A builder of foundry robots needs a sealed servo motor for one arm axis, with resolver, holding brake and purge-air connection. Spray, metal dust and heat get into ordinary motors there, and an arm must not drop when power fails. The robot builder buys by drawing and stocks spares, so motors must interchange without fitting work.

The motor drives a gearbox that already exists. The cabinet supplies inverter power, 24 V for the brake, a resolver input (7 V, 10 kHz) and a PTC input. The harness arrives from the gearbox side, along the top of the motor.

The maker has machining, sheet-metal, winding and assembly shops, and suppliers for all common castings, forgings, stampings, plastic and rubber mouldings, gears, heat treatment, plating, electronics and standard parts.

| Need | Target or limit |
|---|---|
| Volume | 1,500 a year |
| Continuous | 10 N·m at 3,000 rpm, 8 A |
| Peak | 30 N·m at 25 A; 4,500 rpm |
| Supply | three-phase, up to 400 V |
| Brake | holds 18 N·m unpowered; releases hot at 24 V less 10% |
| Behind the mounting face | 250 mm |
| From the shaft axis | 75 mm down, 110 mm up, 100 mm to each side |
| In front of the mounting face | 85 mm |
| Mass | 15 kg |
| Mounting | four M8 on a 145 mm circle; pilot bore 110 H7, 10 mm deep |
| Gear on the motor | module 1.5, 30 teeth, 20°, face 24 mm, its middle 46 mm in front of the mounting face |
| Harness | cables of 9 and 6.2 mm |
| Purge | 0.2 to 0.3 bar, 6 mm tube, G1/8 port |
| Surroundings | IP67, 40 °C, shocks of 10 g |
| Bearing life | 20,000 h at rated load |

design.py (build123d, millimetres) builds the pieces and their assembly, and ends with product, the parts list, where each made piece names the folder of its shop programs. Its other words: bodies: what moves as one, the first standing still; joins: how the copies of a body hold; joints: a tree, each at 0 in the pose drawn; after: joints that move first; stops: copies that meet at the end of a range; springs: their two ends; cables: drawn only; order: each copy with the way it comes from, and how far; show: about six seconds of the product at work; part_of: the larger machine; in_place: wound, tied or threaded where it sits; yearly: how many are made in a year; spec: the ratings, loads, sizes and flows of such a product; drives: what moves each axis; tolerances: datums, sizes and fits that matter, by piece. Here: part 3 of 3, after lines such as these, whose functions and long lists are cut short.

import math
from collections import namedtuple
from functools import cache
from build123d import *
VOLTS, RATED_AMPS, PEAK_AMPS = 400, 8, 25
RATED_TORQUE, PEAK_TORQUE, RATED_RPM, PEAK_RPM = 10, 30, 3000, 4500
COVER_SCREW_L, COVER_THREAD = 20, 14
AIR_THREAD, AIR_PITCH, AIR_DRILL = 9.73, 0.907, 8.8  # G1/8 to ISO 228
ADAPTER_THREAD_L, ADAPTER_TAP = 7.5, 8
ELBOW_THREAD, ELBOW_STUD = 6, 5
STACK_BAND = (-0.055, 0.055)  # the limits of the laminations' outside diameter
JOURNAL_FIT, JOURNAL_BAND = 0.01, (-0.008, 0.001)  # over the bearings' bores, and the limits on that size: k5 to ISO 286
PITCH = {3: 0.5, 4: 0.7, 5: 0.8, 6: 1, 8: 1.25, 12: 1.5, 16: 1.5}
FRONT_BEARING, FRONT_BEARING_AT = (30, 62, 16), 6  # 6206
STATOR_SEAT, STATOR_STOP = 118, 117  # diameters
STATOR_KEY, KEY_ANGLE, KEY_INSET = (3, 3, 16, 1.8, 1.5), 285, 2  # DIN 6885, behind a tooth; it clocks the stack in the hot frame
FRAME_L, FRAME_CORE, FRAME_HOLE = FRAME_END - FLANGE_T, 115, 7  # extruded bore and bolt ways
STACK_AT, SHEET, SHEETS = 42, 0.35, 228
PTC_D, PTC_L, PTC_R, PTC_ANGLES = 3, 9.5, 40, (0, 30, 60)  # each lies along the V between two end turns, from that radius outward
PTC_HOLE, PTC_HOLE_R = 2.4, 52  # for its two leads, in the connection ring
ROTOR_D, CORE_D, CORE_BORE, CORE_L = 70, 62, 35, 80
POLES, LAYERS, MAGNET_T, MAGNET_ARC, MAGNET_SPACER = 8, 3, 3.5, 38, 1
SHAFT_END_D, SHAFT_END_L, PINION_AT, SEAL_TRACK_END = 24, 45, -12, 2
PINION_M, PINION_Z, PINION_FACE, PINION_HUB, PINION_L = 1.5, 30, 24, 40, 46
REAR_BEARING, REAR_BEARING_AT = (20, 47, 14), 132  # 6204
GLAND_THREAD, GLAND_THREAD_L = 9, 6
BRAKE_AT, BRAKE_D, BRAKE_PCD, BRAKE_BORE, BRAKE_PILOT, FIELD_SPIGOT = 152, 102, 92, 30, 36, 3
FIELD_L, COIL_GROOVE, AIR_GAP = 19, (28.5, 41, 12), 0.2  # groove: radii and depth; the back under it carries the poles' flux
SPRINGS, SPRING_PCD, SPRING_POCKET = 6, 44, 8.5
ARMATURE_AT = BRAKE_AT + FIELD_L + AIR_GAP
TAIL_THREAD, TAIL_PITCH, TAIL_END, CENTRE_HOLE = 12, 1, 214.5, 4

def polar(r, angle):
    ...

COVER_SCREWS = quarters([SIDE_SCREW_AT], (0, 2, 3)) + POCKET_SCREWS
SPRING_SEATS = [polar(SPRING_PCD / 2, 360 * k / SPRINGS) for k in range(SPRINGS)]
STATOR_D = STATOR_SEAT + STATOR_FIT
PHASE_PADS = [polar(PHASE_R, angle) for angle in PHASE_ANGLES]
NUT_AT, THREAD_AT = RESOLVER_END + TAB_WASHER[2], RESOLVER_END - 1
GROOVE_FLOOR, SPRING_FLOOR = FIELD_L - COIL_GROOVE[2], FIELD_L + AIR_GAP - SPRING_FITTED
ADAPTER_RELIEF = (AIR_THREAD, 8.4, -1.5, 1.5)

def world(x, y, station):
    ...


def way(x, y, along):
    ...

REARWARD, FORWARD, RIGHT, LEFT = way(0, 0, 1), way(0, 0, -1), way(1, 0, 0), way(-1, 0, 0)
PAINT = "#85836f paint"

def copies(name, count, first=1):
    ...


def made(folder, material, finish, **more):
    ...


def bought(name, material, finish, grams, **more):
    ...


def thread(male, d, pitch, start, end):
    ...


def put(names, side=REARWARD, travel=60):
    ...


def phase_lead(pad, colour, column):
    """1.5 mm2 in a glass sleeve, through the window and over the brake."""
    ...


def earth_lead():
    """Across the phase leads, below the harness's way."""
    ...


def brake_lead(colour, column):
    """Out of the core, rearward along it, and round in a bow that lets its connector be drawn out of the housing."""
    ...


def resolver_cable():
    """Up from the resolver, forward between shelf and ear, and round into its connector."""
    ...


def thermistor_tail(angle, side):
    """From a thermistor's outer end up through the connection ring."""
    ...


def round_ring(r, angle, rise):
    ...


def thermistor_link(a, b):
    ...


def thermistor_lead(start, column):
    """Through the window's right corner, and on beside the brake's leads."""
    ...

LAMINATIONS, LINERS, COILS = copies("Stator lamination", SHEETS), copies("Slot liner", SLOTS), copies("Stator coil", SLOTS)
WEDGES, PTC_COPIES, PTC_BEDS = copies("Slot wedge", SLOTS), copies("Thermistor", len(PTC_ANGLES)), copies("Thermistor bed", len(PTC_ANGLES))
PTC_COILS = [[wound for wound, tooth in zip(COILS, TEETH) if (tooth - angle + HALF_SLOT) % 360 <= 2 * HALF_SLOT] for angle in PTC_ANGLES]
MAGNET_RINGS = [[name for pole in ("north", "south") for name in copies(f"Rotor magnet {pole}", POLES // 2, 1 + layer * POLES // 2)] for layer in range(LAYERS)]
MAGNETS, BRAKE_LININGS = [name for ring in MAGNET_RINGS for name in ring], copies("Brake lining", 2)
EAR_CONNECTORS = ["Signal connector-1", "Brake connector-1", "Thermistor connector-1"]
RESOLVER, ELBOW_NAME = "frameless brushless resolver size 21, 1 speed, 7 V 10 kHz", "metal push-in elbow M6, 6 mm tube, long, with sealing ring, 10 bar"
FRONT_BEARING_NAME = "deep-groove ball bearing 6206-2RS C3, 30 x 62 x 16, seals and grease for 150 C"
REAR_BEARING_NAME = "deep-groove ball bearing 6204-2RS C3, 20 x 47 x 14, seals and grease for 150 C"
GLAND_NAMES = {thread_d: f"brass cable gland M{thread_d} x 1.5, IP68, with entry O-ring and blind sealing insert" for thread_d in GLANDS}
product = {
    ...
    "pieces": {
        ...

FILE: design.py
        "Slot wedge": made("slot_wedge", "PPS-GF40", "#b9a66b plastic"),
        "End insulator": made("end_insulator", "PPS-GF40", "#2b2b2b plastic"),
        "Connection ring": made("connection_ring", "FR4", "green"),
        "Shaft": made("shaft", "alloy steel 42CrMo4", "bright steel", **thread(True, TAIL_THREAD, TAIL_PITCH, [0, 0, THREAD_AT], [0, 0, TAIL_END])),
        "Rotor core": made("rotor_core", "structural steel S355", "bright steel"),
        "Balance ring": made("balance_ring", "brass C360", "brass"),
        "Magnet spacer": made("magnet_spacer", "phenolic laminate", "#8a5a2b plastic"),
        "Pinion": made("pinion", "case-hardening steel 16MnCr5", "bright steel"),
        "End washer": made("end_washer", "alloy steel 42CrMo4", "blackened steel"),
        "Brake field core": made("field_core", "mild steel S235", "zinc steel"),
        "Brake spring": made("brake_spring", "spring steel", "bright steel"),
        "Brake spacer": made("brake_spacer", "free-cutting steel 11SMnPb30", "blackened steel"),
        "Brake armature": made("armature", "mild steel S235", "nickel"),
        "Brake hub": made("brake_hub", "steel C45", "blackened steel"),
        "Friction disc": made("friction_disc", "structural steel S355", "dark grey steel"),
        "Brake end plate": made("end_plate", "mild steel S235", "nickel"),
        "Resolver carrier": made("resolver_carrier", "aluminium 6061-T6", "aluminium"),
        "Resolver clamp": made("resolver_clamp", "stainless steel 303", "stainless steel"),
        "Connector bracket": made("connector_bracket", "structural steel S355", "zinc steel"),
        "Gland plate": made("gland_plate", "aluminium 6061-T6", PAINT),
        "Air adapter": made("air_adapter", "brass C360", PAINT, **thread(True, AIR_THREAD, AIR_PITCH, [0, 0, ADAPTER_RELIEF[2]], [0, 0, -ADAPTER_THREAD_L])),
        "Stator coil": bought(f"enamelled copper winding wire 2 x 0.85 mm, class H, 36 turns, {VOLTS} V {RATED_AMPS} A", "copper", "copper", 80),
        "Brake coil": bought("enamelled copper winding wire 0.4 mm, 650 turns, brake coil 24 V 30 W", "copper", "copper", 160),
        "Potting": bought("epoxy potting resin", "epoxy", "black plastic", 7),
        "Brake lining": bought("moulded brake lining ring 80 x 58 x 1, asbestos-free, friction 0.4 to 0.45 on steel, 250 C", "brake lining", "#4a3b2a plastic", 4.5),
        **{f"Rotor magnet {pole}": bought(f"neodymium arc magnet N42UH, R31 x 3.5 x 26, magnetised radially, {pole} pole outside", "neodymium", "nickel", 15)
           for pole in ("north", "south")},
        "Rotor band": bought("resin-impregnated glass banding tape", "glass fibre", "#d8cf9a plastic", 16),
        "Thermistor": bought("PTC thermistor 150 C to DIN 44081, sleeved for 2.5 kV", "ceramic", "blue plastic", 0.2),
        "Thermistor bed": bought("heat-conducting epoxy potting resin, class H", "epoxy", "black plastic", 0.1),
        "Resolver stator": bought(RESOLVER, "steel", "stainless steel", 140),
        "Resolver rotor": bought(RESOLVER, "steel", "dark grey steel", 70),
        "Front bearing outer ring": bought(FRONT_BEARING_NAME, "bearing steel 100Cr6", "bright steel", 140),
        "Front bearing inner ring": bought(FRONT_BEARING_NAME, "bearing steel 100Cr6", "bright steel", 60),
        "Rear bearing outer ring": bought(REAR_BEARING_NAME, "bearing steel 100Cr6", "bright steel", 78),
        "Rear bearing inner ring": bought(REAR_BEARING_NAME, "bearing steel 100Cr6", "bright steel", 28),
        "Wave spring": bought("wave spring washer for bearing 6204, 46.6 x 39.2 x 0.6, 90 N", "spring steel", "bright steel", 2.3, flexible=True),
        "Wave spring shim": bought("shim ring 37 x 47 x 0.5, steel, DIN 988", "steel", "bright steel", 2.5),
        "Shaft seal": bought("rotary shaft seal 28 x 47 x 7, type AS, FKM", "rubber FKM", "#5b3a29 rubber", 17),
        "Spigot O-ring": {"bought": "ORING 105x3"},
        "Joint O-ring": {"bought": "ORING 119x2", "material": "rubber FKM"},
        "Cover O-ring": bought("O-ring 148 x 2, FKM, laid in a shaped groove", "rubber FKM", "black rubber", 2.7),
        "Gland plate O-ring": bought("O-ring 36 x 1.5, FKM, laid in a shaped groove", "rubber FKM", "black rubber", 0.4),
        "Bearing circlip": bought("shaft circlip DIN 471 30 x 1.5, groove 28.6 x 1.6", "spring steel", "blackened spring steel", 3.2),
        "Hub circlip": bought("shaft circlip DIN 471 17 x 1, groove 16.2 x 1.1", "spring steel", "blackened spring steel", 0.8),
        "Pinion key": bought("parallel key DIN6885 A 8 x 7 x 32, steel C45", "steel C45", "bright steel", 13),
        "Hub key": bought("parallel key DIN6885 A 5 x 5 x 16, steel C45", "steel C45", "bright steel", 2.9),
        "Stator key": bought("parallel key DIN6885 A 3 x 3 x 16, steel C45", "steel C45", "bright steel", 1.1),
        "Resolver key": bought("parallel key DIN6885 A 3 x 3 x 10, steel C45", "steel C45", "bright steel", 0.7),
        "Frame dowel": {"bought": "ISO2338 4x10"},
        "Tab washer": bought("tab washer MB1 to DIN 5406, 12 x 25 x 1", "steel", "bright steel", 1.9),
        "Resolver nut": bought("shaft lock nut KM1 to DIN 981, M12 x 1, 22 x 4", "steel", "bright steel", 6.5, **thread(False, TAIL_THREAD, TAIL_PITCH, [0, 0, 0], [0, 0, 4])),
        "Cover screw": bought("ISO 14583 M5x20 hexalobular pan head screw, T25", "steel", PAINT, 4.3, **thread(True, 5, PITCH[5], [0, 0, 0], [0, 0, -COVER_SCREW_L])),
        "Plate screw": {"bought": "ISO4762 M4x10"},
        "Pinion screw": {"bought": "ISO4762 M8x25"},
        "Core screw": {"bought": "ISO4762 M5x30"},
        "Brake bolt": {"bought": "ISO4762 M5x30"},
        "Carrier screw": {"bought": "ISO4762 M4x10"},
        "Clamp screw": {"bought": "ISO4762 M3x10"},
        "Bracket screw": {"bought": "ISO4762 M3x6"},
        "Earth screw": {"bought": "ISO4762 M4x10"},
        "Earth lock washer": bought("spring lock washer M4, DIN 7980, square section, 4.1 x 7 x 1.2", "zinc steel", "zinc steel", 0.2),
        "Gland screw": {"bought": "ISO4762 M4x12", "finish": PAINT},
        "Earth lug": bought("bare crimp ring terminal M4, 1.5 mm2, for protective earth", "copper", "tin", 0.7),
        "Power connector": bought("clip-mount power connector, 4 poles, 7.5 mm pitch, keyed, 600 V 34 A, to 125 C", "PBT-GF30 V0", "#f0ead8 plastic", 9),
        "Signal connector": bought("panel-mount signal connector, 6 poles, 3 mm pitch, keyed, 250 V 5 A, to 125 C", "PBT-GF30 V0", "black plastic", 1.5),
        "Brake connector": bought("panel-mount connector, 2 poles, 3 mm pitch, keyed, 250 V 5 A, to 125 C", "PBT-GF30 V0", "red plastic", 0.7),
        "Thermistor connector": bought("panel-mount connector, 2 poles, 2.5 mm pitch, keyed, 250 V 3 A, to 125 C", "PBT-GF30 V0", "white plastic", 0.5),
        "Power gland": bought(GLAND_NAMES[16], "brass", "nickel", 25, **thread(True, 16, PITCH[16], [0, 0, 0], [0, 0, -GLAND_THREAD_L])),
        "Power gland insert": bought(GLAND_NAMES[16], "rubber", "black rubber", 1.8),
        "Signal gland": bought(GLAND_NAMES[12], "brass", "nickel", 14, **thread(True, 12, PITCH[12], [0, 0, 0], [0, 0, -GLAND_THREAD_L])),
        "Signal gland insert": bought(GLAND_NAMES[12], "rubber", "black rubber", 1),
        "Air sealing ring": bought("flat sealing ring DIN 7603 10 x 14 x 1, copper, for M10", "copper", PAINT, 0.7),
        "Air elbow": bought(ELBOW_NAME, "brass", "nickel", 20, **thread(True, ELBOW_THREAD, PITCH[6], [0, 0, 0], [0, 0, -ELBOW_STUD])),
        "Air elbow collar": bought(ELBOW_NAME, "brass", "nickel", 1.8),
        "Warning label": bought("self-adhesive warning label, hot surface, polyester, to 150 C", "PET", "#c9a820 plastic", 0.1),
        "Rating plate": bought("self-adhesive rating plate 70 x 40", "aluminium", "aluminium", 2.3),
    },
    # The fits that must stay tight; the core sits on its seat as H7/r6 to ISO 286.
    "tolerances": {
        "Shaft": {"features": [{"at": [0, (bore + JOURNAL_FIT) / 2, station + width / 2], "size": list(JOURNAL_BAND)}
                               for (bore, _, width), station in ((FRONT_BEARING, FRONT_BEARING_AT), (REAR_BEARING, REAR_BEARING_AT))]},
        "Rotor core": {"features": [{"at": [0, CORE_BORE / 2, CORE_L / 2], "size": "H7"}]},
        "Frame": {"features": [{"at": [0, STATOR_SEAT / 2, FRAME_L / 2], "size": "H7"}]},
        "Stator lamination": {"features": [{"at": [0, STATOR_D / 2, SHEET / 2], "size": list(STACK_BAND)}]},
    },
    "bodies": {
        "stator": ["Front shield-1"],
        # The friction disc turns with the rotor, but is free to slide on the hub's teeth
        "rotor": ["Shaft-1", "Rotor core-1", *copies("Balance ring", 2), *MAGNETS, *copies("Magnet spacer", LAYERS - 1), "Rotor band-1",
                  "Front bearing inner ring-1", "Rear bearing inner ring-1", "Bearing circlip-1", "Pinion key-1", "Pinion-1", "End washer-1", "Pinion screw-1",
                  "Hub key-1", "Brake hub-1", "Hub circlip-1", "Friction disc-1", *BRAKE_LININGS, "Resolver key-1", "Resolver rotor-1", "Tab washer-1", "Resolver nut-1"],
        "armature": ["Brake armature-1"],
    },
    "joins": [
        *[[a, b, "glue"] for a, b in zip(LAMINATIONS, LAMINATIONS[1:])],  # bonding varnish, baked
        *[[sheet, "Frame-1", "press"] for sheet in LAMINATIONS],  # the frame is shrunk on
        *[[name, "Frame-1", "press"] for name in copies("Frame dowel", 2)],
        ["Stator key-1", LAMINATIONS[int((KEY_INSET + STATOR_KEY[2] / 2) / SHEET)], "glue"],  # to every sheet that it lies on
        ["End insulator-1", LAMINATIONS[0], "glue"], ["End insulator-2", LAMINATIONS[-1], "glue"],  # impregnating resin, here and below
        *[[wound, "End insulator-2", "glue"] for wound in COILS],
        *[[liner_copy, wound, "glue"] for liner_copy, wound in zip(LINERS, COILS)],
        *[[name, liner_copy, "glue"] for name, liner_copy in zip(WEDGES, LINERS)],
        *[[wound, "Connection ring-1", "solder"] for wound in COILS],
        *[[bed, name, "glue"] for bed, pill, pair in zip(PTC_BEDS, PTC_COPIES, PTC_COILS) for name in (pill, *pair)],
        *[[name, "Shaft-1", "press"] for name in ("Rotor core-1", *copies("Balance ring", 2), "Pinion-1")],
        *[[f"{end} bearing inner ring-1", "Shaft-1", "press"] for end in ("Front", "Rear")],
        *[[name, "Rotor core-1", "glue"] for name in copies("Balance ring", 2)],  # brass grows faster than its seat
        *[[segment, "Rotor core-1", "glue"] for segment in MAGNETS],
        *[[f"Magnet spacer-{k + 1}", MAGNET_RINGS[k][0], "glue"] for k in range(LAYERS - 1)],
        ["Rotor band-1", MAGNETS[0], "glue"],
        ["Bearing circlip-1", "Shaft-1", "snap"], ["Hub circlip-1", "Shaft-1", "snap"],
        ["Shaft seal-1", "Front shield-1", "press"],
        ["Potting-1", "Brake field core-1", "glue"], ["Brake coil-1", "Potting-1", "glue"],
        *[[name, "Friction disc-1", "glue"] for name in BRAKE_LININGS],  # hot-bonded, then ground parallel
        *[[name, "Connector bracket-1", "snap"] for name in ("Power connector-1", *EAR_CONNECTORS)],
        ["Warning label-1", "Rear cover-1", "glue"], ["Rating plate-1", "Frame-1", "glue"],
    ],
    "joints": [
        {"name": "shaft", "type": "hinge", "on": "stator", "moves": "rotor", "at": world(0, 0, FRONT_BEARING_AT), "axis": FORWARD, "after": {"brake release": AIR_GAP}},
        {"name": "brake release", "type": "slide", "on": "stator", "moves": "armature", "at": world(0, 0, ARMATURE_AT), "axis": FORWARD, "range": [0, AIR_GAP]},
    ],
    # Pulled in, the armature lies on the plating of the poles; the springs push it off against the remanence.
    "stops": [{"joint": "brake release", "at": AIR_GAP, "between": ["Brake armature-1", "Brake field core-1"]},
              {"joint": "brake release", "at": 0, "between": ["Brake armature-1", "Brake lining-1"]}],
    "springs": [{"copy": name, "from": ["stator", world(*seat, BRAKE_AT + SPRING_FLOOR)], "to": ["armature", world(*seat, ARMATURE_AT)]}
                for name, seat in zip(copies("Brake spring", SPRINGS), SPRING_SEATS)],
    "drives": [{"joint": "shaft", "by": ["Stator coil-1", "Rotor magnet north-1"], "rated": RATED_TORQUE, "peak": PEAK_TORQUE, "speed": 6 * PEAK_RPM, "brake": True}],
    # Supplies, all fused in the robot's cabinet, through the harness glands to four connectors under the cover. Stator, brake and resolver
    # each come with their own connectors crimped on, and no two of these take the same plug.
    # The harness has one cable of 4 x 1.5 + 2 x 0.5 mm2, 9 across, and one screened cable of four pairs, 6.2 across.
    #   Motor: inverter, three phases, up to 400 V, 8 A rated and 25 A peak; power connector of 34 A, pins 2 (U), 3 (V) and 4 (W), 1.5 mm2 leads
    #     to the connection ring, which puts four coils in series in each phase and closes the star. Pin 1 is protective earth.
    #   Brake: switched output 24 V DC with its varistor, 1.25 A cold; brake connector, 0.35 mm2 leads to the coil.
    #   Resolver: measuring board, 7 V 10 kHz, 50 mA; signal connector, one screened cable with three twisted pairs.
    #   Thermistors: three in series on the drive's PTC input, 2.5 V at most; thermistor connector.
    #   Stop: the cabinet's contactors cut both inverter and brake supply, and the springs close the brake.
    "cables": [
        earth_lead(), *[phase_lead(pad, colour, column) for column, (pad, colour) in enumerate(zip(PHASE_PADS, ("red", "white", "black")), 1)],
        brake_lead("yellow", 0), brake_lead("blue", 1),
        thermistor_link(*PTC_ANGLES[:2]), thermistor_link(*PTC_ANGLES[1:]),
        thermistor_lead([*thermistor_tail(PTC_ANGLES[0], -1), round_ring(PTC_HOLE_R - 2.5, PTC_ANGLES[0] + 4, 4),
                         round_ring(PTC_HOLE_R - 2.5, PTC_ANGLES[1], 4), round_ring(PTC_HOLE_R - 2.5, PTC_ANGLES[2], 4.5)], 0),
        thermistor_lead([*thermistor_tail(PTC_ANGLES[2], 1)], 1),
        resolver_cable(),  # its three pairs fan out to six pins
    ],
    "order": [
        {"group": "wound stator", "steps": [
            {"put": LAMINATIONS[:1]}, *[put(sheet, travel=2) for sheet in LAMINATIONS[1:]],
            {"put": LINERS, "in_place": "threaded"},  # each is pinched, pushed straight through its slot and left to spring open
            put("Stator key-1", way(*polar(1, KEY_ANGLE), 0), 3),
            put("End insulator-1", FORWARD, 8), put("End insulator-2", travel=8),
            {"put": COILS, "in_place": "wound"}, put(WEDGES, travel=100),
            put(PTC_COPIES, travel=10), {"put": PTC_BEDS, "in_place": "poured"}, put("Connection ring-1", travel=10)]},  # then it is impregnated
        {"group": "rotor unit", "steps": [  # the magnets are laid in a jig that is clocked on the keyways, north and south in turn
            {"put": ["Shaft-1"]}, put("Balance ring-1", travel=190), put("Rotor core-1", travel=190),
            put(MAGNET_RINGS[0], travel=90), put("Magnet spacer-1", travel=160), put(MAGNET_RINGS[1]), put("Magnet spacer-2", travel=130),
            put(MAGNET_RINGS[2]), put("Balance ring-2", travel=100), {"put": ["Rotor band-1"], "in_place": "wound"},
            put(["Rear bearing inner ring-1", "Rear bearing outer ring-1"], travel=90), put("Hub key-1", RIGHT, 15), put("Resolver key-1", RIGHT, 15)]},
        {"group": "lined disc", "steps": [{"put": ["Friction disc-1"]}, put("Brake lining-1", FORWARD, 5), put("Brake lining-2", travel=5)]},
        # The brake is closed on the bench: its bolts draw the springs down, the gap is gauged from the open side, and torque and release are tested.
        {"group": "brake", "steps": [
            {"put": ["Brake field core-1"]}, put("Brake coil-1", travel=25), {"put": ["Potting-1"], "in_place": "poured"},
            put(copies("Brake spring", SPRINGS), travel=25), put(copies("Brake spacer", 3), travel=10), put("Brake armature-1", travel=20),
            put("@lined disc", travel=15), put("Brake end plate-1", travel=10), put(copies("Brake bolt", 3), travel=35)]},
        {"group": "connectors", "steps": [{"put": ["Connector bracket-1"]}, put(EAR_CONNECTORS, FORWARD, 10)]},  # behind the housing, on their leads
        {"group": "gland cover", "steps": [
            {"put": ["Gland plate-1"]}, put(["Power gland-1", "Power gland insert-1"], FORWARD, 15), put(["Signal gland-1", "Signal gland insert-1"], FORWARD, 15)]},
        {"group": "rear unit", "steps": [
            {"put": ["Rear housing-1"]}, put("Joint O-ring-2", FORWARD, 20), put("Wave spring shim-1", FORWARD, 25), put("Wave spring-1", FORWARD, 25),
            put("Gland plate O-ring-1", FORWARD, 25), put("@gland cover", FORWARD, 30), put(copies("Gland screw", 2), FORWARD, 30),
            put("Air sealing ring-1", RIGHT, 10), put("Air adapter-1", RIGHT, 10)]},
        {"group": "front unit", "steps": [
            {"put": ["Front shield-1"]}, put(["Front bearing outer ring-1", "Front bearing inner ring-1"], travel=25), put("Bearing plate-1", travel=15),
            put(copies("Plate screw", 4), travel=20), put("Joint O-ring-1", travel=20), put("@rotor unit", travel=100), put("Bearing circlip-1", FORWARD, 70),
            put("Shaft seal-1", FORWARD)]},  # over a sleeve
        {"put": ["Frame-1"]}, put("@wound stator", travel=120), put("Frame dowel-1", FORWARD, 10), put("Frame dowel-2", travel=10), put("Rating plate-1", LEFT, 10),
        put("@front unit", FORWARD, 205), put("@rear unit", travel=90), put(copies("Tie bolt", 4), travel=200),  # the stator's connectors go through the open window
        put("Earth lug-1", travel=30), put("Earth lock washer-1", travel=30), put("Earth screw-1", travel=40),
        put("@brake", travel=70), put(copies("Core screw", 3)),
        put("Brake hub-1", travel=50), put("Hub circlip-1", travel=35),  # with the brake released, so that the disc finds the hub's teeth
        put("Resolver carrier-1", travel=30), put(copies("Carrier screw", 3), travel=25),
        put("Resolver rotor-1", travel=25), put("Tab washer-1", travel=10), put("Resolver nut-1", travel=10), put("Resolver stator-1", travel=25),
        # The resolver is timed before it is clamped: direct current in two phases locks the rotor, and its stator is turned until the sine is zero.
        put(copies("Resolver clamp", 3), travel=20), put(copies("Clamp screw", 3), travel=25),
        put("@connectors", travel=25), put(copies("Bracket screw", 2), travel=25), {"put": ["Power connector-1"], "path": [way(0, 6, 0), way(0, 0, 30)]},
        put("Cover O-ring-1", travel=25), put("Rear cover-1", travel=25), put(copies("Cover screw", len(COVER_SCREWS)), travel=40),
        put("Warning label-1", RIGHT, 20), put(["Air elbow-1", "Air elbow collar-1"], RIGHT, 10),
        put("Pinion key-1", RIGHT, 15), put("Pinion-1", FORWARD, 50), put("End washer-1", FORWARD, 10), put("Pinion screw-1", FORWARD, 25), put("Spigot O-ring-1", FORWARD, 70),
    ],
    "show": [
        {"move": {"brake release": AIR_GAP}, "seconds": 0.5},
        {"move": {"shaft": 720}, "seconds": 2.5},
        {"move": {"shaft": -360}, "seconds": 2.5},
        {"move": {"brake release": 0}, "seconds": 0.5},
    ],
    "spec": {
        "grams": 12000,
        "volts": VOLTS, "watts": round(RATED_TORQUE * RATED_RPM * math.pi / 30, -1), "ip": 67,
        "mates": [["Front shield-1", "PCD 145"], ["Rear housing-1", "G1/8"]],
        "loads": [{"joint": "shaft", "newton_metres": PEAK_TORQUE}, {"in": "Rear cover-1", "bar": 0.3},
                  {"on": "Pinion-1", "newtons": 1420, "way": [0, 0, -1], "at": world(0, 0, PINION_AT - PINION_L + PINION_FACE / 2)}],
    },
}
